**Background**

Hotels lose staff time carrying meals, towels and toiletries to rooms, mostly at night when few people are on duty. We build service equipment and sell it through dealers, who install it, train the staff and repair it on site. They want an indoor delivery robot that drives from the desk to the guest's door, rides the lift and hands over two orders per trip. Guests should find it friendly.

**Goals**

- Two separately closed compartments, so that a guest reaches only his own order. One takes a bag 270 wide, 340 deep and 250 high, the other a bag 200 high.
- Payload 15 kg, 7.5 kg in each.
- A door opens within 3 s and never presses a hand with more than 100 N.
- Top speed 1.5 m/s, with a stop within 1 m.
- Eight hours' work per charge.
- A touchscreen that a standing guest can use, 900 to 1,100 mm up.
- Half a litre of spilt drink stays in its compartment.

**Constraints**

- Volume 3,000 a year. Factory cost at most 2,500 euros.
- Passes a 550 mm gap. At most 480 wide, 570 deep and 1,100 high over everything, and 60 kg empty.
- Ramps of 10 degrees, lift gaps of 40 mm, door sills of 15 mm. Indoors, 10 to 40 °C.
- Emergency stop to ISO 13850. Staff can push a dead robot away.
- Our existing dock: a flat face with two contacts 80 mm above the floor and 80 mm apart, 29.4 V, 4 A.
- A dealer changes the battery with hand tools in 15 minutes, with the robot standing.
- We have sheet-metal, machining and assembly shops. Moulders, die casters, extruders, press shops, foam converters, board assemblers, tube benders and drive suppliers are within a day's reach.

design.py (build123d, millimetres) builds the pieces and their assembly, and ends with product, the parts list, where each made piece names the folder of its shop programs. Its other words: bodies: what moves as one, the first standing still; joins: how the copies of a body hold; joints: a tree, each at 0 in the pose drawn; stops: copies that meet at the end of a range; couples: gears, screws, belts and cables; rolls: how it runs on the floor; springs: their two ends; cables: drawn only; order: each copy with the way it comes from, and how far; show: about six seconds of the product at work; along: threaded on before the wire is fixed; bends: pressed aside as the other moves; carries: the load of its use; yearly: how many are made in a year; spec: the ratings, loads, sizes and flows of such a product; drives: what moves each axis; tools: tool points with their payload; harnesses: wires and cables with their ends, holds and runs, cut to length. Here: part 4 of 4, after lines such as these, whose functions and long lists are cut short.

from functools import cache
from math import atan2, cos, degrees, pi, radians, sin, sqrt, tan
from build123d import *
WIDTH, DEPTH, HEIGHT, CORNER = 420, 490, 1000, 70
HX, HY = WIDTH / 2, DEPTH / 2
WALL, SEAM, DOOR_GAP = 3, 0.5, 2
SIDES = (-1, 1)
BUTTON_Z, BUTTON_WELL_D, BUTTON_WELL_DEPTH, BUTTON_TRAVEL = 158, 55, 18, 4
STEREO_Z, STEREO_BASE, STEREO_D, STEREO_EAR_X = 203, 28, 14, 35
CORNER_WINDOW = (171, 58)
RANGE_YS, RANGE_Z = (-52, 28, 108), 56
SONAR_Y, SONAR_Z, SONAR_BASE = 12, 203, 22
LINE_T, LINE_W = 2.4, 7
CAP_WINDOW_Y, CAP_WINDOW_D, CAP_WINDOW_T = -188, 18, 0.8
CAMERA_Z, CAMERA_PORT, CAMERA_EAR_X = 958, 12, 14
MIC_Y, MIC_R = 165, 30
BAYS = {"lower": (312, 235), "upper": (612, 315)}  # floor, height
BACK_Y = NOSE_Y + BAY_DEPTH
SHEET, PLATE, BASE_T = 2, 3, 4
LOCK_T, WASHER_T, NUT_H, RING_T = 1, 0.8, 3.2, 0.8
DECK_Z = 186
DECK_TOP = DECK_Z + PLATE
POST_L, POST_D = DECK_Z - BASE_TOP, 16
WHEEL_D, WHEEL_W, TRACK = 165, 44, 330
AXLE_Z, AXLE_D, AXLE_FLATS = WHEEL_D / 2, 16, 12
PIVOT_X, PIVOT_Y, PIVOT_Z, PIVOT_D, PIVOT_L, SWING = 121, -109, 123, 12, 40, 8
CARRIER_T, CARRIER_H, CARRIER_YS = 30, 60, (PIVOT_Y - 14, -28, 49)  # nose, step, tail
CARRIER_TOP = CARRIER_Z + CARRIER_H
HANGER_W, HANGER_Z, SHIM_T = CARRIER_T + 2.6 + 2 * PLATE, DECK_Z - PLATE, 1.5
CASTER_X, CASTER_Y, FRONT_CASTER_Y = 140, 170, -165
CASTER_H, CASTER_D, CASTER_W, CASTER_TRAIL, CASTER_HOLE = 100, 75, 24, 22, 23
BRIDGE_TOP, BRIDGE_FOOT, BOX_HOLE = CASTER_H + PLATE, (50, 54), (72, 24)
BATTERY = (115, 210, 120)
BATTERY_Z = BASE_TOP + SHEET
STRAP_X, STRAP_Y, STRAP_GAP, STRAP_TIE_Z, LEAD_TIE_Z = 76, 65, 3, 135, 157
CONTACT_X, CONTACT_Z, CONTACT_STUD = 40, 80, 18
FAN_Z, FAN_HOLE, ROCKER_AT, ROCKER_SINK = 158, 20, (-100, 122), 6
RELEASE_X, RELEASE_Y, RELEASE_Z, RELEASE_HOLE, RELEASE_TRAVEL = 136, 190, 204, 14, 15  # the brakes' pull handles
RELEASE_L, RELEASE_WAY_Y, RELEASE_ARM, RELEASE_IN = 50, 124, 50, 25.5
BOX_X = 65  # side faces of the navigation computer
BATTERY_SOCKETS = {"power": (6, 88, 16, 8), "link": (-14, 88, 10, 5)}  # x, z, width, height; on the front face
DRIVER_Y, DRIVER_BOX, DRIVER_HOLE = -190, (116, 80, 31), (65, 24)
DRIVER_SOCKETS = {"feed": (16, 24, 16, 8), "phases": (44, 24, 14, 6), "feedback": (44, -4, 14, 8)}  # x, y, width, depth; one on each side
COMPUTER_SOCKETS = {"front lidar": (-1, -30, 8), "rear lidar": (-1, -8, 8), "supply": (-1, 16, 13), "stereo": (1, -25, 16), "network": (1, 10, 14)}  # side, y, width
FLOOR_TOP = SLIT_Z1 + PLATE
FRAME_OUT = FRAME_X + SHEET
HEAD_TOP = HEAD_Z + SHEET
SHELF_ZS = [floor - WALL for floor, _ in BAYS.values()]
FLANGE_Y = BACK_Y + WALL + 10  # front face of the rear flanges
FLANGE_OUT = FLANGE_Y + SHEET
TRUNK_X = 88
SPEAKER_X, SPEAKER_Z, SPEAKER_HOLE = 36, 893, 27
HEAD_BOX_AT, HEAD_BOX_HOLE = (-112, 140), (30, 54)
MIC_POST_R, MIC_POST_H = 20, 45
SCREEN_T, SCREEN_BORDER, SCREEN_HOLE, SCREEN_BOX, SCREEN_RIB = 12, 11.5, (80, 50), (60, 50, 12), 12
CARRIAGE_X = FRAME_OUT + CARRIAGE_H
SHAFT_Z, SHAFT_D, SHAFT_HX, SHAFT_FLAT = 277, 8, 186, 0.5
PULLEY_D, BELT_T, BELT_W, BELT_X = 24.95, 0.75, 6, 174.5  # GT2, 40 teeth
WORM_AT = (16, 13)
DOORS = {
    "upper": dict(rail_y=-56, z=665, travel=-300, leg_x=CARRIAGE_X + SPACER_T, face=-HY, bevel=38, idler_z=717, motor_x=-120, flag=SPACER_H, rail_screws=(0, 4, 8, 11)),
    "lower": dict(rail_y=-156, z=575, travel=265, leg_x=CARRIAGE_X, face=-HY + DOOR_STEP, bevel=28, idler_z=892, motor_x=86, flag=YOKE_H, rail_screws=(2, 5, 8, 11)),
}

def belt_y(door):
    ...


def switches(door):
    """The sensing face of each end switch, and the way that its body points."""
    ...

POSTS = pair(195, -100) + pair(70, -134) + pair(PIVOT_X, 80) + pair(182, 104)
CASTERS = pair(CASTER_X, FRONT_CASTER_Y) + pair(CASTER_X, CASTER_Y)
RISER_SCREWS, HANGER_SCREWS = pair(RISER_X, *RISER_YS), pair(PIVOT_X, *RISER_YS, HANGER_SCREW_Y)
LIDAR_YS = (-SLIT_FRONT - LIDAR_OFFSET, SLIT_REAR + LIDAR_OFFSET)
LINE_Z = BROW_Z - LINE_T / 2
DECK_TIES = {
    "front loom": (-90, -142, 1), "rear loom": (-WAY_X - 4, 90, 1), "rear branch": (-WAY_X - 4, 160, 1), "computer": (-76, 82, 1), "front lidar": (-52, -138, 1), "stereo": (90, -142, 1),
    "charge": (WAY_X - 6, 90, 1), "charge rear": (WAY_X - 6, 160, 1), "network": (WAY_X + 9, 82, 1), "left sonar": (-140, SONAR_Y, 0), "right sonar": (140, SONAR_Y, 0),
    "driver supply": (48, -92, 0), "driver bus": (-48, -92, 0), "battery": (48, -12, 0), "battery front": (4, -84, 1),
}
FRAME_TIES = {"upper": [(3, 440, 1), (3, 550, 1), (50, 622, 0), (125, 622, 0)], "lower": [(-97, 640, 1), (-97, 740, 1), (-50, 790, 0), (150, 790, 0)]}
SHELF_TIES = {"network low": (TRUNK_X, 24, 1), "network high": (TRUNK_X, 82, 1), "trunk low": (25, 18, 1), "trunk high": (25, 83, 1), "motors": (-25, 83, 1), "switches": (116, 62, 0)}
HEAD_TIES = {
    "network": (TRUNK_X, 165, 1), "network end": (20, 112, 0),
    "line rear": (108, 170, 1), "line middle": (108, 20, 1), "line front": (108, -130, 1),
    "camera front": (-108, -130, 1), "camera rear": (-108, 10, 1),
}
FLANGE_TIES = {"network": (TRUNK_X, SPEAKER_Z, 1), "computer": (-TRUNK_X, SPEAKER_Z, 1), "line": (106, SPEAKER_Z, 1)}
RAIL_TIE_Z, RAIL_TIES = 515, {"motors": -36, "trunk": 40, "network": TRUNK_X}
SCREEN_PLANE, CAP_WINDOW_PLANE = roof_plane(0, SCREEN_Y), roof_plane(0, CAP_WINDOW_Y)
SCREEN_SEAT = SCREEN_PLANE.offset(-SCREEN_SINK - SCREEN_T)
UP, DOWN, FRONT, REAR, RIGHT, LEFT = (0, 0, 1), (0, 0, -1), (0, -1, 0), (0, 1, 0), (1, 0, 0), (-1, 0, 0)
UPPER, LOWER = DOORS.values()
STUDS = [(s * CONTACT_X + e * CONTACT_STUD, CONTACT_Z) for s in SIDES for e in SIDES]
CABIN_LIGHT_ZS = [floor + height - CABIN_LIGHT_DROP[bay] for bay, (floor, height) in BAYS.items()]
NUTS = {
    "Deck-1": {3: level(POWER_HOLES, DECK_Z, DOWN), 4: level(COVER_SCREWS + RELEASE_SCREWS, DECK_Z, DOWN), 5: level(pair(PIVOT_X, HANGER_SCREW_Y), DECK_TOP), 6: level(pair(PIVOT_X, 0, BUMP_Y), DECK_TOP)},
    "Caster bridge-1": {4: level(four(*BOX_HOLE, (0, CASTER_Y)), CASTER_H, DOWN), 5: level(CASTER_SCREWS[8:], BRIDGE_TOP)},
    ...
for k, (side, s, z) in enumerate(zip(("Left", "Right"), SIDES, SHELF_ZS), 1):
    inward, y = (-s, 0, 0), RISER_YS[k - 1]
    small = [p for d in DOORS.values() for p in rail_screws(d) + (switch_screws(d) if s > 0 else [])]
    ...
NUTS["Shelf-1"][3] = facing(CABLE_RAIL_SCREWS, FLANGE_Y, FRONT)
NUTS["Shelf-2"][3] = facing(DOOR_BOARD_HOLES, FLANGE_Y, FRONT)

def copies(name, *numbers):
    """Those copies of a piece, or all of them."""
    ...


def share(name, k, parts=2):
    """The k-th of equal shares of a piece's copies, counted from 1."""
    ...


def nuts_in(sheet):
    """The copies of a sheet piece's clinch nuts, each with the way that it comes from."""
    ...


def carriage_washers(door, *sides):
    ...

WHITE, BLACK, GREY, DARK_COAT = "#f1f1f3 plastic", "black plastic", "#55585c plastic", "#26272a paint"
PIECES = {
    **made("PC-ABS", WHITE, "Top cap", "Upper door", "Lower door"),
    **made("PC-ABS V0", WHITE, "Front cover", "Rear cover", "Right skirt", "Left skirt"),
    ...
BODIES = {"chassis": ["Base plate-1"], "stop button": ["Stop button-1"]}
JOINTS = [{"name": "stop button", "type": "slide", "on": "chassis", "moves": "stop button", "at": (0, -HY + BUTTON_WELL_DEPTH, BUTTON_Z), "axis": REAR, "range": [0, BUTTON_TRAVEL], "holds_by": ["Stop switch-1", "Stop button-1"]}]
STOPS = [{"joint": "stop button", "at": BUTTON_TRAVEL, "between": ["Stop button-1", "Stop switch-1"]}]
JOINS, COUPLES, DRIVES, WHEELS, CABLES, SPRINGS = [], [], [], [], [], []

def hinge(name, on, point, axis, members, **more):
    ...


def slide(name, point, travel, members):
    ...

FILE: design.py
for k, (side, s) in enumerate(zip(("left", "right"), SIDES), 1):
    rocker, wheel, carrier, bushes = f"{side} suspension", f"{side} wheel", f"Wheel carrier-{k}", share("Carrier bush", k)
    members = [f"{piece}-{k}" for piece in ("Axle clamp", "Hub stator", "Hub brake", "Caster arm", "Caster plate")] + share("Axle screw", k) + share("Arm screw", k) + share("Caster screw", k, 4)
    hinge(rocker, "chassis", (s * PIVOT_X, PIVOT_Y, PIVOT_Z), RIGHT, [carrier, *bushes, *members], range=[-SWING, SWING])
    hinge(wheel, rocker, (s * TRACK / 2, 0, AXLE_Z), RIGHT, [f"Hub rotor-{k}", f"Hub tyre-{k}", *share("Hub bearing", k)])
    STOPS += [{"joint": rocker, "at": SWING, "between": [carrier, f"Bump stop-{k}"]}, {"joint": rocker, "at": -SWING, "between": [carrier, f"Droop stop-{k}"]}]
    JOINS += [[bush, carrier, "press"] for bush in bushes]
    SPRINGS.append({"copy": f"Rocker spring-{k}", "from": ["chassis", (s * PIVOT_X, 0, HANGER_Z)], "to": [rocker, (s * PIVOT_X, 0, CARRIER_TOP)]})
    DRIVES.append({"joint": wheel, "by": [f"Hub stator-{k}", f"Hub rotor-{k}"], "rated": 6, "peak": 15, "speed": 1045, "brake": True})
    WHEELS.append([wheel, f"Hub tyre-{k}"])
    release, grip = f"{side} brake release", [f"Release guide-{k}", f"Release handle-{k}"]
    BODIES[release] = grip[1:]
    JOINTS.append({"name": release, "type": "slide", "on": "chassis", "moves": release, "at": (s * RELEASE_X, RELEASE_Y, RELEASE_Z), "axis": REAR, "range": [0, RELEASE_TRAVEL], "holds_by": grip})
    STOPS.append({"joint": release, "at": 0, "between": grip})
    way = [["chassis", (s * RELEASE_X, RELEASE_Y - RELEASE_L / 2, RELEASE_Z), FRONT], ["chassis", (s * RELEASE_X, RELEASE_WAY_Y, DECK_Z + PLATE / 2), (0, -2, -3)]]
    way += [[rocker, (s * 133, 112, 96), (0, -1, -1)], [rocker, (s * (TRACK / 2 - RELEASE_IN), RELEASE_ARM, AXLE_Z), (s * 0.3, -1, 0)]]  # bowed for the rocker's droop, and led inward, clear of the tyre
    CABLES.append({"d": 4, "finish": BLACK, "through": way})

CASTER_SEATS = {"front left": "left suspension", "front right": "right suspension", "rear left": "chassis", "rear right": "chassis"}
for k, ((corner, seat), (x, y)) in enumerate(zip(CASTER_SEATS.items(), CASTERS), 1):
    hinge(f"{corner} swivel", seat, (x, y, CASTER_H - 9), UP, [f"Caster fork-{k}"])
    hinge(f"{corner} caster", f"{corner} swivel", (x, y + CASTER_TRAIL, CASTER_D / 2), RIGHT, [f"Caster wheel-{k}"])
    WHEELS.append([f"{corner} caster", f"Caster wheel-{k}"])

for k, (name, door) in enumerate(DOORS.items(), 1):
    title, joint, shaft = name.title(), f"{name} door", f"{name} door shaft"
    slide(joint, (CARRIAGE_X - 7, door["rail_y"], door["z"]), (0, door["travel"]), [f"{title} door-1", f"{title} yoke-1", *share("Door screw", k), *share("Belt clamp", k), *carriage_washers(door, *SIDES)])
    BODIES[joint] += [c for piece in ("carriage", "carriage screw", "clamp screw") for c in copies(f"{title} {piece}")]
    hinge(shaft, "chassis", (0, belt_y(door), SHAFT_Z), RIGHT, [f"Cross shaft-{k}", f"Gearmotor hub-{k}", *copies("Set screw", 2 * k - 1, 2 * k, 4 + k)])
    BODIES[shaft] += [c for piece in ("Stub shaft", "Stub clip", "Coupling", "Coupling screw", "Pulley", "Bearing inner ring", "Shaft spacer") for c in share(piece, k)]
    COUPLES.append({"follows": shaft, "drive": joint, "between": [f"Belt clamp-{2 * k}", f"Pulley-{2 * k}"], "belt": f"{title} belt-2"})
    for j, (side, s) in enumerate(zip(("left", "right"), SIDES), 1):
        n = 2 * k - 2 + j
        hinge(f"{name} {side} idler", "chassis", (s * BELT_X, belt_y(door), door["idler_z"]), RIGHT, [f"Idler-{n}"])
        COUPLES.append({"follows": f"{name} {side} idler", "drive": shaft, "between": [f"Idler-{n}", f"Pulley-{n}"], "belt": f"{title} belt-{j}"})
        JOINS.append([f"Bearing outer ring-{n}", f"{side.title()} frame-1", "press"])
        JOINS.append([f"Stub clip-{n}", f"Stub shaft-{n}", "clamp"])
    STOPS += [{"joint": joint, "at": end, "between": [f"{title} carriage-1", f"Buffer-{2 * k - 1 + j}"]} for j, end in enumerate(sorted((0, door["travel"])))]
    # 1 N m at 90 rpm on a pitch radius of 12.73 gives 78 N at 120 mm/s; the door board's current limit allows 60 N.
    # There is no brake as such: the worm locks itself
    DRIVES.append({"joint": joint, "by": [f"Gearmotor-{k}", f"Gearmotor hub-{k}"], "rated": 50, "peak": 60, "speed": 120, "brake": True})
BODIES["upper door"] += [c for piece in ("Yoke spacer", "Spacer screw", "Eye back", "Eye dome", "Eye pupil") for c in copies(piece)]

SKIRTS, COVERS = ("Left skirt-1", "Right skirt-1"), ("Front cover-1", "Rear cover-1")
JOINS += [
    *([f"{hand} lens-{k}", cover, "glue"] for hand in ("Right", "Left") for k, cover in enumerate(COVERS, 1)),
    *([c, skirt, "glue"] for k, skirt in enumerate(SKIRTS, 1) for c in (*share("Range sensor", k), f"Side sonar-{k}")),
    # Studs and nuts are self-clinching: the sheet flows into a groove and a knurl
    *([nut, sheet, "press"] for sheet in NUTS for nut, _ in nuts_in(sheet)),
    *([stud, f"Charging contact-{k}", "press"] for k in (1, 2) for stud in share("Contact stud", k)),
    *(join for k, title in ((1, "Lower"), (2, "Upper")) for join in ([f"Light bar-{k}", f"{title} liner-1", "glue"], [f"Bay mat-{k}", f"{title} liner-1", "rests"])),
    *([seal, "Fascia-1", "glue"] for seal in copies("Slot seal")),
    *([eye, "Upper door-1", "glue"] for eye in copies("Eye back")),
    *([f"Battery pad-{k}", f"Battery strap-{k}", "glue"] for k in range(1, 5)),
    *([foot, f"Shelf-{k}", "glue"] for k in (1, 2) for foot in share("Liner foot", k)),
    *([seal, "Microphone array-1", "glue"] for seal in copies("Port seal")),
    # The inserts are pressed in hot; their knurls melt 0.35 into the wall and are not drawn
    *([insert, "Top cap-1", "press"] for insert in copies("Cap insert")),
    *([f"Ball stud-{k}", f"Grommet-{k}", "snap"] for k in (1, 2)),
    ["Corner window-1", "Front cover-1", "glue"],
    ["Corner sensor-1", "Corner window-1", "glue"],
    ["Power switch-1", "Rear cover-1", "snap"],
    ["Light line-1", "Top cap-1", "glue"],
    ["Brow strip-1", "Light line-1", "glue"],
    ["Cap window-1", "Top cap-1", "glue"],
    ["Screen gasket-1", "Screen glass-1", "glue"],
    ["Screen gasket-1", "Top cap-1", "glue"],
    ["Upper liner seal-1", "Upper liner-1", "glue"],
    ["Liner bezel-1", "Lower liner-1", "glue"],
]


# ---------------------------------------------------------------- order of assembly
def put(what, way, travel=30):
    return {"put": [what] if isinstance(what, str) else list(what), "from": way, "travel": travel}


def group(name, first, *steps):
    """A sub-assembly on its first piece, whose clinch nuts are pressed in before anything else."""
    nuts = nuts_in(first)
    pressing = [put([nut for nut, w in nuts if w == way], way, 4) for way in sorted({w for _, w in nuts})]
    return {"group": name, "steps": [{"put": [first]}, *pressing, *steps]}


def put_with_nuts(sheet, way, travel=30):
    name = sheet.lower().replace("-", " ")
    return [group(name, sheet), put(f"@{name}", way, travel)]


def caster_steps(*numbers):
    casters = [put([f"Caster {piece}-{n}" for piece in ("plate", "fork", "wheel")], DOWN, 60) for n in numbers]
    return [*casters, put([screw for n in numbers for screw in share("Caster screw", n, 4)], DOWN)]


def rocker_steps(k, out, inward):
    motor, bushes = [f"Hub {piece}-{k}" for piece in ("stator", "brake", "rotor", "tyre")] + share("Hub bearing", k), share("Carrier bush", k)
    arm = put(f"Caster arm-{k}", DOWN), put(share("Arm screw", k), DOWN), *caster_steps(k)
    wheel = put(motor, DOWN, 40), put(f"Axle clamp-{k}", DOWN), put(share("Axle screw", k), DOWN)
    pivot = put(f"Pivot shim-{k}", inward), put(f"Pivot screw-{k}", inward, 70), put(f"Pivot nut-{k}", out)
    return [group(f"rocker {k}", f"Wheel carrier-{k}", put(bushes[0], LEFT), put(bushes[1], RIGHT), *arm, *wheel), put(f"@rocker {k}", DOWN, 60), *pivot]


def skirt_steps(k, out, inward):
    return [group(f"skirt {k}", SKIRTS[k - 1], put(share("Range sensor", k), out), put(f"Side sonar-{k}", inward)), put(f"@skirt {k}", out, 60)]


def light_steps(k, out, inward):
    return [put([f"Right lens-{k}", f"Left lens-{k}"], out, 80), put(share("Light board", k), inward), put(share("Light screw", k), inward)]


def guide_steps(k, out):
    """What goes on the left (1) or right (2) frame before the shafts."""
    return [
        *(put([f"{title} rail-{k}", f"{title} carriage-{k}"], out) for title in ("Upper", "Lower")),
        put(share("Rail washer", k), out),
        put(share("Rail screw", k), out),
        put(share("Buffer", k) + share("Panel post", k), out),
        *(put([f"Bearing outer ring-{n}", f"Bearing inner ring-{n}"], out) for n in (k, k + 2)),
    ]


def belt_steps(k, out):
    return [
        put(copies("Shaft spacer", k, k + 2), out),
        put(copies("Pulley", k, k + 2), out),
        put(copies("Set screw", k, k + 2), UP, 10),
        put(copies("Tension plate", k, k + 2), out),
        put(share("Tension washer", k), out),
        put(share("Tension screw", k), out),
        *(put([f"Idler sleeve-{n}", f"Idler-{n}"], out) for n in (k, k + 2)),
        put(copies("Idler screw", k, k + 2), out),
        # The endless belts are looped over their wheels and tensioned by the slotted plates
        {"put": [f"Upper belt-{k}", f"Lower belt-{k}"], "in_place": "wound"},
        put(copies("Belt clamp", k, k + 2), out),
    ]


def liner_steps(k, title, mouth):
    tub = group(f"liner {k}", f"{title} liner-1", put(f"Light bar-{k}", FRONT, 420), put(f"Bay mat-{k}", FRONT, 420), put(mouth, FRONT))
    return [tub, put(f"@liner {k}", FRONT, 440), put(share("Liner screw", k), REAR)]


def drive_steps(k):
    ends = list(zip((2 * k - 1, 2 * k), (LEFT, RIGHT)))
    motor = put([f"Gearmotor-{k}", f"Gearmotor hub-{k}"], RIGHT), put(share("Motor screw", k), LEFT)
    shaft = put(f"Cross shaft-{k}", RIGHT, 290), put(f"Set screw-{4 + k}", UP, 10), *(put(f"Coupling-{n}", out, 12) for n, out in ends)
    stubs = [put(f"Stub shaft-{n}", out, 50) for n, out in ends]
    return [group(f"door motor {k}", f"Motor bracket-{k}", *motor, *shaft), put(f"@door motor {k}", UP, 80), *stubs, put(share("Coupling screw", k) + share("Stub clip", k), UP, 10)]


def door_steps(k, title):
    washers = [put(carriage_washers(DOORS[title.lower()], s), (s, 0, 0)) for s in SIDES]
    screws = [put(share(f"{title} {kind} screw", n), out, 40) for n, out in ((1, LEFT), (2, RIGHT)) for kind in ("carriage", "clamp")]
    return [group(f"door {k}", f"{title} door-1", put(f"{title} yoke-1", REAR, 80), put(share("Door screw", k), REAR)), put(f"@door {k}", FRONT, 280), *washers, *screws]


ORDER = [
    {"put": ["Base plate-1"]},
    group("rear casters", "Caster bridge-1", *caster_steps(3, 4)),
    put("@rear casters", UP, 100),
    put(copies("Bridge screw"), UP),
    put("Navigation computer-1", UP),
    put(copies("Box screw"), UP),
    put(copies("Deck post") + copies("Droop stop"), UP),
    put(share("Pillar screw", 1), DOWN),
    put(copies("Battery strap"), UP, 150),
    put(copies("Battery pad"), DOWN),
    put(copies("Strap screw"), UP),
    group(
        "deck",
        "Deck-1",
        put(copies("Way grommet") + copies("Lidar grommet") + copies("Release grommet"), UP),
        *put_with_nuts("Riser-1", UP),
        *put_with_nuts("Riser-2", UP),
        put(copies("Riser screw")[: len(RISER_SCREWS)] + copies("Pivot hanger"), DOWN),
        put(copies("Hanger screw") + copies("Rocker spring") + copies("Bump stop"), DOWN),
        *(put([f"Release guide-{k}", f"Release handle-{k}"], UP) for k in (1, 2)),
        put(copies("Release screw"), UP),
        put(copies("Cover standoff") + share("Board standoff", 1), UP),
        put(copies("Lidar"), UP, 70),
        put(copies("Lidar screw"), DOWN),
        put("Power board-1", UP, 70),
        put(share("Board screw", 1), UP),
        *rocker_steps(1, LEFT, RIGHT),
        *rocker_steps(2, RIGHT, LEFT),
    ),
    put("@deck", UP, 200),
    put(share("Pillar screw", 2), UP),
    group("battery", "Battery tray-1", put("Battery-1", UP)),
    put("@battery", FRONT, 350),
    put("Wheel driver-1", FRONT, 100),
    put(copies("Tray screw"), UP),
    *skirt_steps(1, LEFT, RIGHT),
    *skirt_steps(2, RIGHT, LEFT),
    group(
        "front cover",
        "Front cover-1",
        *light_steps(1, FRONT, REAR),
        put("Corner window-1", FRONT),
        put("Corner sensor-1", REAR),
        put(["Stop switch-1", "Stop button-1"], FRONT, 60),
        put("Stop nut-1", REAR, 40),
        put("Stereo camera-1", REAR),
        put(copies("Stereo screw"), REAR),
    ),
    put("@front cover", FRONT, 200),
    group(
        "rear cover",
        "Rear cover-1",
        *light_steps(2, REAR, FRONT),
        *(step for k in (1, 2) for step in (group(f"contact {k}", f"Charging contact-{k}", put(share("Contact stud", k), REAR)), put(f"@contact {k}", REAR))),
        put(copies("Contact nut"), FRONT),
        put(copies("Terminal nut"), FRONT),
        put("Fan-1", FRONT),
        put(copies("Fan screw"), FRONT),
        put("Power switch-1", REAR),
    ),
    put("@rear cover", REAR, 200),
    put(copies("Cover screw"), UP),
    put("Underside rim-1", DOWN, 50),
    put(copies("Rim screw"), DOWN),
    group("floor", "Body floor-1", put("Floor grommet-1", UP)),
    put("@floor", UP),
    put(copies("Riser screw")[len(RISER_SCREWS) :], UP),
    put(["Sill ring-1", "Floor hatch-1"], UP),
    put(copies("Sill screw") + copies("Hatch screw"), UP, 50),
    group(
        "frame",
        "Left frame-1",
        *put_with_nuts("Shelf-1", RIGHT),
        *put_with_nuts("Shelf-2", RIGHT),
        put(copies("Liner foot"), UP),
        put(share("Shelf screw", 1), LEFT),
        *put_with_nuts("Right frame-1", RIGHT, 60),
        put(share("Shelf screw", 2), RIGHT),
        *guide_steps(1, LEFT),
        *guide_steps(2, RIGHT),
        *drive_steps(1),
        *drive_steps(2),
        *belt_steps(1, LEFT),
        *belt_steps(2, RIGHT),
        put(copies("End switch"), RIGHT),
        put(copies("Switch screw"), RIGHT),
    ),
    put("@frame", UP, 60),
    put(copies("Frame screw") + copies("Motor foot screw"), UP, 15),
    *put_with_nuts("Head plate-1", UP, 80),
    put(copies("Head screw") + copies("Grommet"), UP),
    *liner_steps(2, "Upper", "Upper liner seal-1"),
    put(share("Board standoff", 2), REAR),
    put(["Door board-1", "Cable rail-1", *copies("Speaker")], REAR),
    put(share("Board screw", 2) + copies("Cable rail screw") + copies("Speaker screw"), REAR),
    group("fascia", "Fascia-1", put(copies("Slot seal"), REAR)),
    put("@fascia", FRONT, 60),
    put(copies("Fascia screw"), FRONT),
    *liner_steps(1, "Lower", "Liner bezel-1"),
    *door_steps(2, "Lower"),
    *(step for k, out in ((1, LEFT), (2, RIGHT)) for step in (put(f"Yoke spacer-{k}", out), put(share("Spacer screw", k), out))),
    *door_steps(1, "Upper"),
    put(["Head computer-1", *copies("Microphone standoff")], UP),
    put(copies("Bracket screw"), UP),
    put("Microphone array-1", UP),
    put(copies("Microphone screw") + copies("Port seal"), UP),
    *({"put": [f"{side} side panel-1"], "path": [(0, 0, 8), (s * 50, 0, 0)]} for side, s in zip(("Left", "Right"), SIDES)),
    put(copies("Panel screw"), REAR),
    group(
        "cap",
        "Top cap-1",
        put(copies("Cap insert"), DOWN),
        put(copies("Ball stud") + copies("Cap post"), DOWN),
        group(
            "screen",
            "Screen bracket-1",
            put(["Touchscreen-1", "Screen glass-1"], tuple(SCREEN_PLANE.z_dir)),
            put(copies("Screen screw"), tuple(-SCREEN_PLANE.z_dir)),
            put("Screen gasket-1", UP),
        ),
        put("@screen", DOWN, 80),
        put("Head camera-1", DOWN),
        put(copies("Screen bracket screw") + copies("Camera screw"), DOWN),
        put("Light line-1", DOWN),
        put("Brow strip-1", DOWN),
        put("Cap window-1", UP),
    ),
    put("@cap", UP, 90),
    put(copies("Cap screw"), DOWN),
    put("Rear panel-1", REAR, 80),
    put(copies("Rear screw"), REAR, 50),
    *(put([f"Eye {piece}-{k}" for piece in ("back", "dome", "pupil")], FRONT) for k in (1, 2)),
]

# ---------------------------------------------------------------- wiring
# Rails. BAT: battery, 25.9 V, 22 A at most of the pack's 30, behind its 35 A fuse. VBAT: BAT behind the drives' 20 A fuse, which goes first.
#   VMID: VBAT behind stop relay K2. VMOT: VMID behind stop relay K3, precharged, 18 A, to the wheel driver.
#   VBRAKE: VMID behind a 2 A fuse, 0.7 A, to the hub brakes. VDOOR: VMOT behind a 3 A fuse, to the door board's H-bridges.
#   VLOGIC: BAT behind a 3.5 A fuse and the main relay, which the rocker switch closes; it also keeps driver and encoders alive.
#   +12V: one 3 A converter on each board. +5V: 1 A. +3V3: one regulator on each board.
#   CHARGE: 29.4 V, 4 A from the dock's contacts, through a 6.3 A fuse, a shunt, a switch and a diode. The controller sees the dock's
#   voltage, the charging current and the pack's thermistor, and opens the switch if the pack is too hot or too cold.
# Each contact of the stop button holds one stop relay, which drops a second after it opens. In that second the driver, told by
#   STOP_B, brakes the wheels;
#   then the drives are dead and the hub brakes hold. Without power the brakes close at once; the two pull handles at the back free them.
#   Before each start the controller reads VMID and tries each brake with its motor, and refuses if a relay has welded or a handle is out.
# Hub motors, Hall sensors and encoders: wheel driver; hub brakes: power board; all by the wheel leads.
# Door motors and encoders: door board, by the door motor loom. It measures their current, and reverses a door that meets a hand.
# End switches, light bars and brow strip: door board. Stop button, foot sensor, corner lights, fan, sonars, range sensors: power board.
# Lidars and stereo camera: navigation computer. Screen, head camera, microphones, speakers: head computer.
# CAN joins both boards, the battery, the wheel driver and the navigation computer; Ethernet joins the two computers.
HARNESSES = []
INNER_Y, LINER_BACK = HY - WALL, BACK_Y + WALL
BOX_Z, HEAD_BOX_Z = BRIDGE_TOP + 20, HEAD_TOP + 13
HEAD_BOX_X, HEAD_BOX_Y = HEAD_BOX_AT
CAN = [("CANH", "yellow", 0.05), ("CANL", "green", 0.05)]


def harness(name, after, ends, holds, runs, **conductors):
    HARNESSES.append({"name": name, "after": after, "ends": ends, "holds": holds, "runs": runs, **conductors})


def header(board, ref, **more):
    return {"board": board, "ref": ref, "keyed": "plug and socket are labelled", **more}


def plug(on, by, point, out, row=UP, **more):
    return {"on": on, "by": by, "at": tuple(point), "out": out, "row": tuple(row), **more}


def tie(plate, point, along, **more):
    return {"tie": plate, "at": point, "along": along, **more}


def tape(on, point, along, **more):
    return {"by": "tape", "on": on, "at": point, "along": along, **more}


def deck_tie(name, z, **more):
    x, y, along = DECK_TIES[name]
    return tie("Deck-1", (x, y, z), (RIGHT, REAR)[along], **more)


def strap_tie(k, s, z, r):
    return tie(f"Battery strap-{k + s + 1}", (s * (BATTERY[0] / 2 + STRAP_GAP + SHEET + r), SIDES[k - 1] * STRAP_Y, z), REAR)


def shelf_tie(k, name, r, **more):
    x, rise, along = SHELF_TIES[name]
    return tie(f"Shelf-{k}", (x, FLANGE_OUT + r, SHELF_ZS[k - 1] + rise), (RIGHT, UP)[along], **more)


def rail_tie(name, r, **more):
    return tie("Cable rail-1", (RAIL_TIES[name], FLANGE_OUT + SHEET + r, RAIL_TIE_Z), UP, **more)


def head_tie(name, r, **more):
    x, y, along = HEAD_TIES[name]
    return tie("Head plate-1", (x, y, HEAD_TOP + r), (RIGHT, REAR)[along], **more)


def flange_tie(name, r, **more):
    x, z, _ = FLANGE_TIES[name]
    return tie("Head plate-1", (x, FLANGE_OUT + r, z), UP, **more)


def covered(cover, *via):
    return {"via": list(via), "cover": cover}


def wires(a, b, size, *cores, first=1):
    """Cores (net, colour, amps) from pin first of end a onward, to pin 1 of end b onward."""
    return [[net, f"{a}.{first + k}", f"{b}.{1 + k}", f"{size} {colour}", amps] for k, (net, colour, amps) in enumerate(cores)]


def supply(net, amps):
    return [(net, "red", amps), ("GND", "black", amps)]


def computer_socket(name, by):
    s, y, _ = COMPUTER_SOCKETS[name]
    return plug("Navigation computer-1", by, (s * (BOX_X + 1), CASTER_Y + y, BOX_Z), (s, 0, 0), REAR, keyed="labelled")

def driver_socket(name, s, by, **more):
    x, y, _, _ = DRIVER_SOCKETS[name]
    return plug("Wheel driver-1", by, (s * x, DRIVER_Y + y, BATTERY_Z + DRIVER_BOX[2] + 2), UP, RIGHT, after="Tray screw-1", **more)


def battery_socket(name, by, **more):
    x, z, _, _ = BATTERY_SOCKETS[name]
    return plug("Battery-1", by, (x, -BATTERY[1] / 2 - 2, BATTERY_Z + z), FRONT, RIGHT, after="Tray screw-1", **more)


# chassis
POWER, DOOR = "Power board-1", "Door board-1"
AWG12_CUPS = {"mm2": 3.5}  # the solder cups of an XT60 are made for AWG12
harness(
    "Battery lead",
    "Lidar screw-1",
    {
        "board": header(POWER, "J1", after="Board screw-1", **AWG12_CUPS),
        "port": header(POWER, "J13", after="Board screw-1"),
        "pack": battery_socket("power", "XT60", keyed="male, and the driver's is female", **AWG12_CUPS),
        "link": battery_socket("link", "JST PH 4"),
    },
    {"a": deck_tie("battery", DECK_Z - 4.8), "b": deck_tie("battery front", DECK_Z - 4.8)},
    [
        ["board", 145, (79, -6, 240), (91, -6, 222), (89, -8, 186), (72, -12, 176), "a"],
        covered("twisted", "port", 102, (75, -26, 218), (83, -26, 202), (82, -24, 182), (68, -15, 179), "a"),
        ["a", 105, (14, -28, 181), "b"],
        ["b", 135, (5, -135, 179), (6, -155, 158), "pack"],
        covered("twisted", "b", 105, (-6, -118, 178), (-14, -134, 156), "link"),
    ],
    wires=wires("board", "pack", "AWG12 silicone", *supply("BAT", 22)[::-1]) + wires("port", "link", "AWG26", *CAN, ("NTC", "white", 0.01), ("GND", "black", 0.01)),
)
harness(
    "Driver supply",
    "@deck",
    {"board": header(POWER, "J2", **AWG12_CUPS), "driver": driver_socket("feed", 1, "XT60", **AWG12_CUPS)},
    {"a": deck_tie("driver supply", DECK_Z - 4.6)},
    [["board", 165, (79, -63, 240), (91, -56, 220), (90, -56, 186), (88, -80, 176), "a", 148, (28, -106, 179), (25, -142, 162), (18, -165, 124), "driver"]],
    wires=wires("board", "driver", "AWG12 silicone", *supply("VMOT", 18)[::-1]),
)
harness(
    "Driver bus",
    "@deck",
    {"board": header(POWER, "J5"), "driver": driver_socket("feed", -1, "JST PH 5")},
    {"a": deck_tie("driver bus", DECK_Z - 2.6)},
    [covered("twisted", "board", 135, (-76, -43, 220), (-85, -43, 200), (-84, -54, 178), (-70, -84, 181), "a", 155, (-31, -104, 180), (-28, -142, 160), (-17, -164, 115), "driver")],
    wires=wires("board", "driver", "AWG24", *CAN, ("GND", "black", 0.2), ("VLOGIC", "red", 0.2), ("STOP_B", "violet", 0.01)),
)
harness(
    "Computer supply",
    "@deck",
    {"board": header(POWER, "J6"), "computer": computer_socket("supply", "JST XH 4")},
    {"a": deck_tie("computer", DECK_Z - 2.2)},
    [covered("twisted", "board", 180, (-78, -25, 224), (-86, -22, 204), (-84, -8, 176), (-78, 40, 181), "a", 158, (-84, 135, 172), (-98, 178, 142), "computer")],
    wires=wires("board", "computer", "AWG22", *supply("+12V", 1.8), *CAN),
)
LIDAR_WIRES = wires("lidar", "computer", "AWG26", *supply("+5V", 0.4), ("TX", "yellow", 0.01), ("RX", "green", 0.01))
LIDAR_PLUGS = [plug(f"Lidar-{k}", "JST GH 4", (-40, y, DECK_TOP + 16), LEFT, REAR) for k, y in enumerate(LIDAR_YS, 1)]
harness(
    "Front lidar lead",
    "@deck",
    {"lidar": LIDAR_PLUGS[0], "computer": computer_socket("front lidar", "JST GH 4")},
    {"a": deck_tie("front lidar", DECK_Z - 1.5), "b": strap_tie(1, -1, STRAP_TIE_Z, 1.5), "c": strap_tie(2, -1, STRAP_TIE_Z, 1.5)},
    [covered("twisted", "lidar", 75, (-62, -170, 198), (-60, -164, 182), "a", 105, (-64, -108, 160), "b", 131, "c", 95, (-84, 120, 127), "computer")],
    wires=LIDAR_WIRES,
)
harness(
    "Rear lidar lead",
    "@deck",
    {"lidar": LIDAR_PLUGS[1], "computer": computer_socket("rear lidar", "JST GH 4")},
    {},
    [covered("twisted", "lidar", 130, (-62, 110, 190), (-76, 130, 158), (-86, 155, 134), "computer")],
    wires=LIDAR_WIRES,
)
FEEDBACK = {"+5V": "red", "GND": "blue", "HALL_U": "white", "HALL_V": "brown", "HALL_W": "pink", "ENC_A": "yellow", "ENC_B": "green", "ENC_Z": "grey"}
for k, (side, s, port, brake) in enumerate(zip(("Left", "Right"), SIDES, ("J8", "J9"), ("J11", "J12")), 1):
    inward = (-s, 0, 0)
    harness(
        f"{side} wheel lead",
        "@deck",
        {
            "motor": plug(f"Hub stator-{k}", "lead", (s * (PIVOT_X - CARRIER_T / 2), 0, AXLE_Z), inward, pitch=0.3),
            "phases": driver_socket("phases", s, "MR30", keyed="each on its own side"),
            "feedback": driver_socket("feedback", s, "Micro-Fit 2x4", keyed="each on its own side"),
            "brake": header(POWER, brake),
        },
        {"a": strap_tie(1, s, LEAD_TIE_Z, 3.8), "b": tape(f"Deck post-{k + 2}", (POSTS[k + 1][0] + s * (POST_D / 2 + 3.6), POSTS[k + 1][1], 150), REAR)},
        [
            ["motor", 155, (s * 80, 2, 92), (s * 71, 0, 122), (s * 68, -16, 150), "a", 74, "b"],
            ["b", 90, (s * 62, -164, 130), "phases"],
            ["b", 115, (s * 60, -184, 135), "feedback"],
            ["a", 125, (s * 72, -86, 164), (s * 81, -74, 184), *([(78, -52, 212)] if s > 0 else [(-72, -84, 216)]), "brake"],
        ],
        wires=wires("motor", "phases", "AWG16 PTFE", ("U", "yellow", 9), ("V", "green", 9), ("W", "blue", 9))
        + wires("motor", "brake", "AWG24 PTFE", ("VBRAKE", "red", 0.35), ("BRAKE", "black", 0.35), first=4),
        cables=[{"kind": "8x0.08 screened robot cable", "d": 4.6, "from": "motor", "to": "feedback", "cores": [[net, str(pin + 5), str(pin), colour, 0.05] for pin, (net, colour) in enumerate(FEEDBACK.items(), 1)]}],
    )
    harness(
        f"{side} sonar lead",
        f"@skirt {k}",
        {"board": header(POWER, port), "sonar": plug(f"Side sonar-{k}", "JST PH 4", (s * (HX - WALL - 12), SONAR_Y, SONAR_Z), inward, REAR)},
        {"a": deck_tie(f"{side.lower()} sonar", DECK_TOP + 1.5)},
        [covered("twisted", "board", 115, (s * 68, 26, 222), (s * 105, 18, 202), "a", 60, "sonar")],
        wires=wires("board", "sonar", "AWG26", *supply("+5V", 0.15), (f"{side.upper()}_TX", "yellow", 0.01), (f"{side.upper()}_RX", "green", 0.01)),
    )
    for j, (sensor, y, length) in enumerate(zip(share("Range sensor", k), RANGE_YS, (72, 67, 81)), -1):
        port_y = SONAR_Y + 18 * j
        harness(
            f"{sensor} lead",
            f"Side sonar-{k}",
            {"port": plug(f"Side sonar-{k}", "JST GH 4", (s * (HX - 9), port_y, SONAR_Z - 10), DOWN, REAR, keyed="in the sensors' order"), "sensor": plug(sensor, "lead", (s * (HX - 7), y, RANGE_Z + 4.9), UP, REAR, pitch=1)},
            {"a": tape(SKIRTS[k - 1], (s * (HX - WALL - 1.2), (y + port_y) / 2, 125), UP)},
            [["port", length, "a", length, "sensor"]],
            wires=wires("port", "sensor", "AWG28", *supply("+5V", 0.02), ("SCL", "yellow", 0.01), ("SDA", "green", 0.01)),
        )

# base covers: service loops let each be drawn off and stood aside
LIGHT_WIRES = [("+12V", "red", 0.1), ("LIGHT", "blue", 0.1)]
harness(
    "Front cover loom",
    "Stereo screw-1",
    {
        "board": header(POWER, "J4", after="@front cover"),
        "stop": plug("Stop switch-1", "JST XH 4", (0, -HY + BUTTON_WELL_DEPTH + 32, BUTTON_Z), REAR, RIGHT),
        "left": header("Light board-1", "J1"),
        "right": header("Light board-2", "J1"),
        "foot": plug("Corner sensor-1", "lead", (CORNER_WINDOW[0], -HY + 13.5, CORNER_WINDOW[1] + 4.7), UP, (cos(pi / 6), sin(pi / 6), 0), pitch=1.1),
    },
    {
        "a": deck_tie("front loom", DECK_Z - 2.4, after="@front cover"),
        "b": tape("Front cover-1", (-60, 2 - INNER_Y, 125), RIGHT),
        "c": tape("Front cover-1", (90, 1.6 - INNER_Y, 120), RIGHT),
        "d": tape("Front cover-1", (CORNER_WINDOW[0], -HY + 12.7, 90), UP),
    },
    [
        covered("braid", "board", 160, (-80, -64, 226), (-92, -62, 206), (-92, -72, 178), (-91, -110, 178), "a"),
        covered("braid", "a", 280, (-108, -172, 176), (-155, -158, 164), (-180, -178, 150), (-150, -208, 141), (-100, -232, 131), "b"),
        ["b", 115, (-105, -218, 135), (-124, -202, 150), "left"],
        ["b", 120, (-34, -222, 134), (-24, -190, 152), (-12, -176, 158), "stop"],
        ["b", 155, (0, -239, 119), "c"],
        ["c", 95, (120, -224, 128), (128, -205, 148), "right"],
        ["c", 105, (155, -236, 116), "d", 28, "foot"],
    ],
    wires=wires("board", "stop", "AWG26", ("KEY", "orange", 0.05), ("STOP_A", "white", 0.05), ("KEY", "orange", 0.05), ("STOP_B", "violet", 0.05))
    + wires("board", "left", "AWG26", *LIGHT_WIRES, first=5)
    + wires("board", "right", "AWG26", *LIGHT_WIRES, first=7)
    + wires("board", "foot", "AWG26", *supply("+5V", 0.02), ("FOOT", "yellow", 0.01), first=9),
)
harness(
    "Stereo camera cable",
    "Strap screw-1",
    {"computer": computer_socket("stereo", "USB-A"), "camera": plug("Stereo camera-1", "USB-C", (27, -HY + 19.5, STEREO_Z), RIGHT)},
    {"a": strap_tie(2, 1, STRAP_TIE_Z, 1.9), "b": strap_tie(1, 1, STRAP_TIE_Z, 1.9), "c": deck_tie("stereo", DECK_Z - 1.9, after="@deck")},
    [["computer", 125, (114, 128, 126), (80, 100, 133), "a", 131, "b", 100, "c", 260, (104, -176, 176), (152, -190, 168), (168, -210, 186), (146, -222, 204), (90, -225, 204), "camera"]],
    cables=[{"kind": "USB cable", "d": 3.4, "from": "computer", "to": "camera", "amps": 0.4}],
)
harness(
    "Rear cover loom",
    "Power switch-1",
    {
        "board": header(POWER, "J7", after="@rear cover"),
        "switch": plug("Power switch-1", "spade 4.8", (ROCKER_AT[0], HY - ROCKER_SINK - 14, ROCKER_AT[1]), FRONT, RIGHT, pitch=7),
        "fan": plug("Fan-1", "JST GH 2", (-25, HY - 14, FAN_Z - 14), LEFT),
        "left": header("Light board-3", "J1"),
        "right": header("Light board-4", "J1"),
    },
    {
        "a": deck_tie("rear loom", DECK_Z - 2.4, after="@rear cover"),
        "b": deck_tie("rear branch", DECK_Z - 2.4, after="@rear cover"),
        "c": tape("Rear cover-1", (-60, INNER_Y - 1.5, 135), RIGHT),
        "d": tape("Rear cover-1", (90, INNER_Y - 1.2, 125), RIGHT),
    },
    [
        covered("braid", "board", 175, (-80, -4, 226), (-92, -2, 206), (-92, 13, 178), (-91, 55, 178), "a", 71, "b"),
        covered("braid", "b", 280, (-108, 190, 177), (-150, 168, 165), (-182, 182, 148), (-150, 208, 140), (-100, 228, 141), "c"),
        ["c", 105, (-92, 218, 144), (-118, 200, 152), "left"],
        ["c", 90, (-76, 218, 128), (-86, 200, 120), "switch"],
        ["c", 36, "fan"],
        ["c", 154, (0, 239, 127), (48, 238, 127), "d", 90, (120, 222, 128), (128, 203, 146), "right"],
    ],
    wires=wires("board", "switch", "AWG24", ("VKEY", "red", 0.12), ("KEY", "orange", 0.12))
    + wires("board", "fan", "AWG26", ("+12V", "red", 0.1), ("FAN", "black", 0.1), first=3)
    + wires("board", "left", "AWG26", *LIGHT_WIRES, first=5)
    + wires("board", "right", "AWG26", *LIGHT_WIRES, first=7),
)
harness(
    "Charge lead",
    "Contact nut-1",
    {
        "board": header(POWER, "J3", after="@rear cover"),
        "minus": plug("Contact stud-2", "ring M4", (STUDS[1][0], INNER_Y - NUT_H, CONTACT_Z), UP, FRONT),
        "plus": plug("Contact stud-3", "ring M4", (STUDS[2][0], INNER_Y - NUT_H, CONTACT_Z), UP, FRONT),
    },
    {"a": deck_tie("charge", DECK_Z - 2.5, after="@rear cover"), "b": deck_tie("charge rear", DECK_Z - 2.5, after="@rear cover"), "c": tape("Rear cover-1", (48, INNER_Y - 2.5, 103), RIGHT)},
    [
        ["board", 165, (77, 8, 230), (83, 8, 208), (82, 15, 178), (81, 55, 179), "a", 71, "b"],
        ["b", 262, (93, 190, 175), (140, 174, 160), (162, 188, 137), (134, 216, 116), (85, 236, 105), "c"],
        ["c", 33, "plus"],
        ["c", 77, (-8, 238, 103), "minus"],
    ],
    wires=[["CHARGE", "board.1", "plus.1", "AWG18 silicone red", 4], ["GND", "board.2", "minus.1", "AWG18 silicone black", 4]],
)

# body: trunk, motor loom and network cable are plugged at their lower ends while these lie open, and tied up the back later
LATER, LAST = {"after": "Speaker screw-1"}, {"after": "Microphone screw-1"}
harness(
    "Trunk",
    "@deck",
    {"chassis": header(POWER, "J10"), "body": header(DOOR, "J1", **LATER)},
    {
        "a": tape("Body floor-1", (45, 125, FLOOR_TOP + 3), REAR, after="@floor"),
        "b": shelf_tie(1, "trunk low", 3, **LATER),
        "c": shelf_tie(1, "trunk high", 3, **LATER),
        "d": rail_tie("trunk", 3, **LATER),
    },
    [covered("braid", "chassis", 230, (40, 22, 234), (84, 26, 232), (99, 29, 252), (88, 62, 265), "a", 145, (33, 198, 272), "b", 66, "c", 130, (34, 212, 450), "d", 135, (38, 222, 585), (38, 238, 618), "body")],
    wires=wires("chassis", "body", "AWG22", *supply("VDOOR", 1), *supply("VLOGIC", 0.8), *CAN),
)
MOTOR_PLUGS = {name: plug(f"Gearmotor-{k}", "JST PH 6", (d["motor_x"] + 33, belt_y(d) + 85.5, SHAFT_Z + WORM_AT[1]), RIGHT) for k, (name, d) in enumerate(DOORS.items(), 1)}
harness(
    "Door motor loom",
    "Switch screw-1",
    {**MOTOR_PLUGS, "upper port": header(DOOR, "J2", **LATER), "lower port": header(DOOR, "J3", **LATER)},
    {
        "a": tape("Shelf-1", (0, 170, SHELF_ZS[0] - SHEET - 2.6), REAR),
        "b": shelf_tie(1, "motors", 2.6, **LATER),
        "c": rail_tie("motors", 2.6, **LATER),
        "d": tape("Shelf-1", (156, 60, SHELF_ZS[0] - SHEET - 2), REAR),
        "e": tape("Shelf-1", (85, 146, SHELF_ZS[0] - SHEET - 2), RIGHT),
    },
    [
        ["upper", 165, (-40, 72, 292), (-4, 120, 300), "a"],
        covered("braid", "lower", 125, (148, -26, 296), (154, 10, 303), "d", 135, (140, 132, 302), "e", 110, (20, 142, 302), "a"),
        covered("braid", "a", 145, (-12, 200, 298), (-22, 220, 335), "b", 130, (-32, 212, 450), "c"),
        ["c", 135, (-40, 220, 585), (-40, 235, 620), "upper port"],
        ["c", 135, (-24, 220, 585), (-18, 235, 620), "lower port"],
    ],
    wires=[
        wire
        for name in DOORS
        for wire in wires(f"{name} port", name, "AWG26", (f"{name.upper()}_M1", "red", 1), (f"{name.upper()}_M2", "white", 1), ("+3V3", "blue", 0.02), ("GND", "black", 0.02), (f"{name.upper()}_A", "yellow", 0.01), (f"{name.upper()}_B", "green", 0.01))
    ],
)


def switch_loom(name, k, port, last, runs):
    ends = {end: plug(copy, "lead", (FRAME_OUT + 4, y, z + way * 23), (0, 0, way), REAR, pitch=1.1) for end, copy, (y, z, way) in zip(("low", "high"), share("End switch", k), switches(DOORS[name]))}
    holds = {hold: tie("Right frame-1", (FRAME_OUT + 1.6, y, z), (REAR, UP)[along]) for hold, (y, z, along) in zip("abcd", FRAME_TIES[name])}
    cores = [wire for end, first in (("low", 1), ("high", 4)) for wire in wires("board", end, "AWG26", ("+12V", "brown", 0.02), ("GND", "blue", 0.02), (f"{name}_{end}".upper(), "black", 0.01), first=first)]
    harness(f"{name.title()} switch loom", "Speaker screw-1", {"board": header(DOOR, port), **ends}, {**holds, "e": last}, runs, wires=cores)


switch_loom("upper", 1, "J4", shelf_tie(2, "switches", 1.6), [["low", 70, "a", 111, "b", 100, "c"], ["high", 65, "c"], covered("braid", "c", 76, "d", 145, (168, 185, 640), (148, 210, 668), "e", 85, (85, 230, 660), (64, 237, 650), "board")])
switch_loom("lower", 2, "J5", tape("Upper liner-1", (110, LINER_BACK + 1.6, 750), UP), [["low", 75, "a", 101, "b", 80, "c"], ["high", 80, "c"], covered("braid", "c", 201, "d", 135, (162, 200, 792), (125, 205, 782), "e", 120, (95, 222, 705), (64, 237, 678), "board")])
harness(
    "Lower lamp lead",
    "Liner screw-1",
    {"board": header(DOOR, "J6"), "lamp": plug("Light bar-1", "JST GH 2", (0, BACK_Y + 5, CABIN_LIGHT_ZS[0]), REAR, RIGHT)},
    {},
    [["board", 135, (2, 235, 618), (0, 216, 540), "lamp"]],
    wires=wires("board", "lamp", "AWG26", ("+12V", "red", 0.1), ("LOWER_LAMP", "blue", 0.1)),
)

# head
harness(
    "Head loom",
    "Microphone screw-1",
    {
        "lamp port": header(DOOR, "J7"),
        "line port": header(DOOR, "J8"),
        "supply": header(DOOR, "J9"),
        "lamp": plug("Light bar-2", "JST GH 2", (0, BACK_Y + 5, CABIN_LIGHT_ZS[1]), REAR, RIGHT),
        "line": plug("Brow strip-1", "JST GH 2", (0, LINE_W + 6 - HY, LINE_Z), REAR, RIGHT),
        "computer": plug("Head computer-1", "JST XH 2", (HEAD_BOX_X - 10, HEAD_BOX_Y + 46, HEAD_BOX_Z), REAR, RIGHT),
    },
    {
        "a": tape("Upper liner-1", (0, FLANGE_Y + 2, 770), UP),
        "b": flange_tie("computer", 1.7),
        "c": flange_tie("line", 1.1),
        **{hold: head_tie(f"line {place}", 1.1) for hold, place in zip("def", ("rear", "middle", "front"))},
    },
    [
        ["lamp port", 95, (-4, 235, 703), "a"],
        ["line port", 105, (-33, 235, 703), "a"],
        ["supply", 105, (35, 237, 705), "a"],
        ["a", 90, (0, 216, 832), "lamp"],
        ["a", 165, (-45, 211, 830), "b", 90, (-102, 218, 935), "computer"],
        ["a", 175, (55, 216, 830), "c", 100, (107, 214, 938), "d", 151, "e", 151, "f", 185, (85, -180, 940), (30, -172, 942), (3, -196, 944), "line"],
    ],
    wires=wires("lamp port", "lamp", "AWG26", ("+12V", "red", 0.1), ("UPPER_LAMP", "blue", 0.1))
    + wires("line port", "line", "AWG26", ("+12V", "red", 0.1), ("LINE", "white", 0.1))
    + wires("supply", "computer", "AWG22", *supply("+12V", 1.3)),
)
harness(
    "Network cable",
    "@deck",
    {"chassis": computer_socket("network", "RJ45"), "head": plug("Head computer-1", "RJ45", (HEAD_BOX_X + 50, HEAD_BOX_Y - 28, HEAD_BOX_Z), RIGHT, REAR, **LAST)},
    {
        "a": deck_tie("network", DECK_Z - 2),
        "b": tape("Body floor-1", (TRUNK_X, 130, FLOOR_TOP + 2), REAR, after="@floor"),
        "c": shelf_tie(1, "network low", 2, **LAST),
        "rail": rail_tie("network", 2, **LAST),
        "liner": tape("Upper liner-1", (TRUNK_X, LINER_BACK + 2, 780), UP, **LAST),
        "d": shelf_tie(2, "network low", 2, **LAST),
        "e": flange_tie("network", 2, **LAST),
        "f": head_tie("network", 2, **LAST),
        "g": head_tie("network end", 2, **LAST),
    },
    [
        ["chassis", 155, (122, 165, 134), (108, 120, 174), "a", 265, (95, 38, 174), (92, 14, 192), (106, 18, 246), (104, 55, 264), "b"],
        ["b", 140, (TRUNK_X, 198, 274), "c", 185, (TRUNK_X, 212, 410), "rail", 120, (TRUNK_X, 211, 595), "d", 155, (TRUNK_X, 212, 705), "liner", 120, (TRUNK_X, 212, 860), "e"],
        ["e", 100, (88, 220, 930), (88, 202, 950), "f", 105, (72, 122, 937), "g", 64, "head"],
    ],
    cables=[{"kind": "Cat6 slim patch cable", "d": 3.6, "from": "chassis", "to": "head", "amps": 0.05}],
)
harness(
    "Screen cable",
    "Microphone screw-1",
    {
        "screen": plug("Touchscreen-1", "USB-C", SCREEN_SEAT.from_local_coords((-SCREEN_BOX[0] / 2, 0, -7.5)), LEFT, SCREEN_SEAT.y_dir),
        "computer": plug("Head computer-1", "USB-C", (HEAD_BOX_X - 14, HEAD_BOX_Y - 46, HEAD_BOX_Z), FRONT, RIGHT),
    },
    {},
    [["screen", 200, (-105, -28, 958), (-140, 25, 950), "computer"]],
    cables=[{"kind": "USB cable", "d": 4, "from": "computer", "to": "screen", "amps": 1}],
)
USB_WIRES = wires("computer", "unit", "AWG28", *supply("+5V", 0.2), ("D-", "white", 0.01), ("D+", "green", 0.01))
harness(
    "Microphone lead",
    "Microphone screw-1",
    {"unit": plug("Microphone array-1", "JST GH 4", (-20, MIC_Y, HEAD_TOP + MIC_POST_H - 3), LEFT, REAR), "computer": plug("Head computer-1", "JST GH 4", (HEAD_BOX_X + 50, HEAD_BOX_Y + 15, HEAD_BOX_Z), RIGHT, REAR)},
    {},
    [covered("twisted", "unit", 55, "computer")],
    wires=USB_WIRES,
)
harness(
    "Head camera lead",
    "Microphone screw-1",
    {
        "unit": plug("Head camera-1", "JST GH 4", (0, CAP_WINDOW_Y + 12, CAMERA_Z - 5), REAR, RIGHT),
        "computer": plug("Head computer-1", "JST GH 4", (HEAD_BOX_X + 10, HEAD_BOX_Y - 46, HEAD_BOX_Z), FRONT, RIGHT),
    },
    {"a": head_tie("camera rear", 1.4), "b": head_tie("camera front", 1.4)},
    [covered("twisted", "computer", 85, "a", 141, "b", 190, (-88, -172, 940), (-40, -146, 942), (-6, -152, 950), "unit")],
    wires=USB_WIRES,
)
harness(
    "Speaker leads",
    "Microphone screw-1",
    {
        "computer": plug("Head computer-1", "JST PH 4", (HEAD_BOX_X + 40, HEAD_BOX_Y + 46, HEAD_BOX_Z), REAR, RIGHT),
        **{side: plug(f"Speaker-{k}", "lead", (s * SPEAKER_X, FLANGE_OUT + 12, SPEAKER_Z + 20), UP, RIGHT, pitch=1.2) for k, (side, s) in enumerate(zip(("left", "right"), SIDES), 1)},
    },
    {},
    [["computer", 75, (-55, 212, 945), "left"], ["computer", 145, (-50, 206, 954), (20, 218, 942), "right"]],
    wires=wires("computer", "left", "AWG26", ("L+", "red", 0.6), ("L-", "black", 0.6)) + wires("computer", "right", "AWG26", ("R+", "white", 0.6), ("R-", "black", 0.6), first=3),
)

product = {
    "name": "Hotel delivery robot",
    "yearly": 3000,
    "pieces": PIECES,
    "bodies": BODIES,
    "joins": JOINS,
    "joints": JOINTS,
    "stops": STOPS,
    "couples": COUPLES,
    "drives": DRIVES,
    "bends": [[seal, "Upper yoke-1"] for seal in copies("Slot seal")],
    "springs": SPRINGS,
    "cables": CABLES,
    "rolls": {"along": FRONT, "wheels": WHEELS},
    "tools": [{"on": f"{bay.title()} liner-1", "at": (0, 0, floor), "payload_kg": 7.5} for bay, (floor, _) in BAYS.items()],
    "carries": [{"on": [f"{bay.title()} liner-1"], "newtons": 75} for bay in BAYS],
    "order": ORDER,
    "harnesses": HARNESSES,
    "show": [
        {"light": True, "seconds": 0.5},
        {"move": {"roll": 600}, "seconds": 1.5},
        {"move": {"upper door": UPPER["travel"]}, "seconds": 2.5},
        {"move": {"upper door": 0}, "seconds": 2.5},
        {"move": {"lower door": LOWER["travel"]}, "seconds": 2.2},
        {"move": {"lower door": 0}, "seconds": 2.2},
        {"move": {"roll": 0}, "seconds": 1.5},
    ],
    # The size is the body's: the stuck-on eyes stand 15 proud, and the charging contacts 2.
    "spec": {"size": [WIDTH, DEPTH, HEIGHT], "grams": 53000, "volts": 25.9, "run_hours": 8},
}
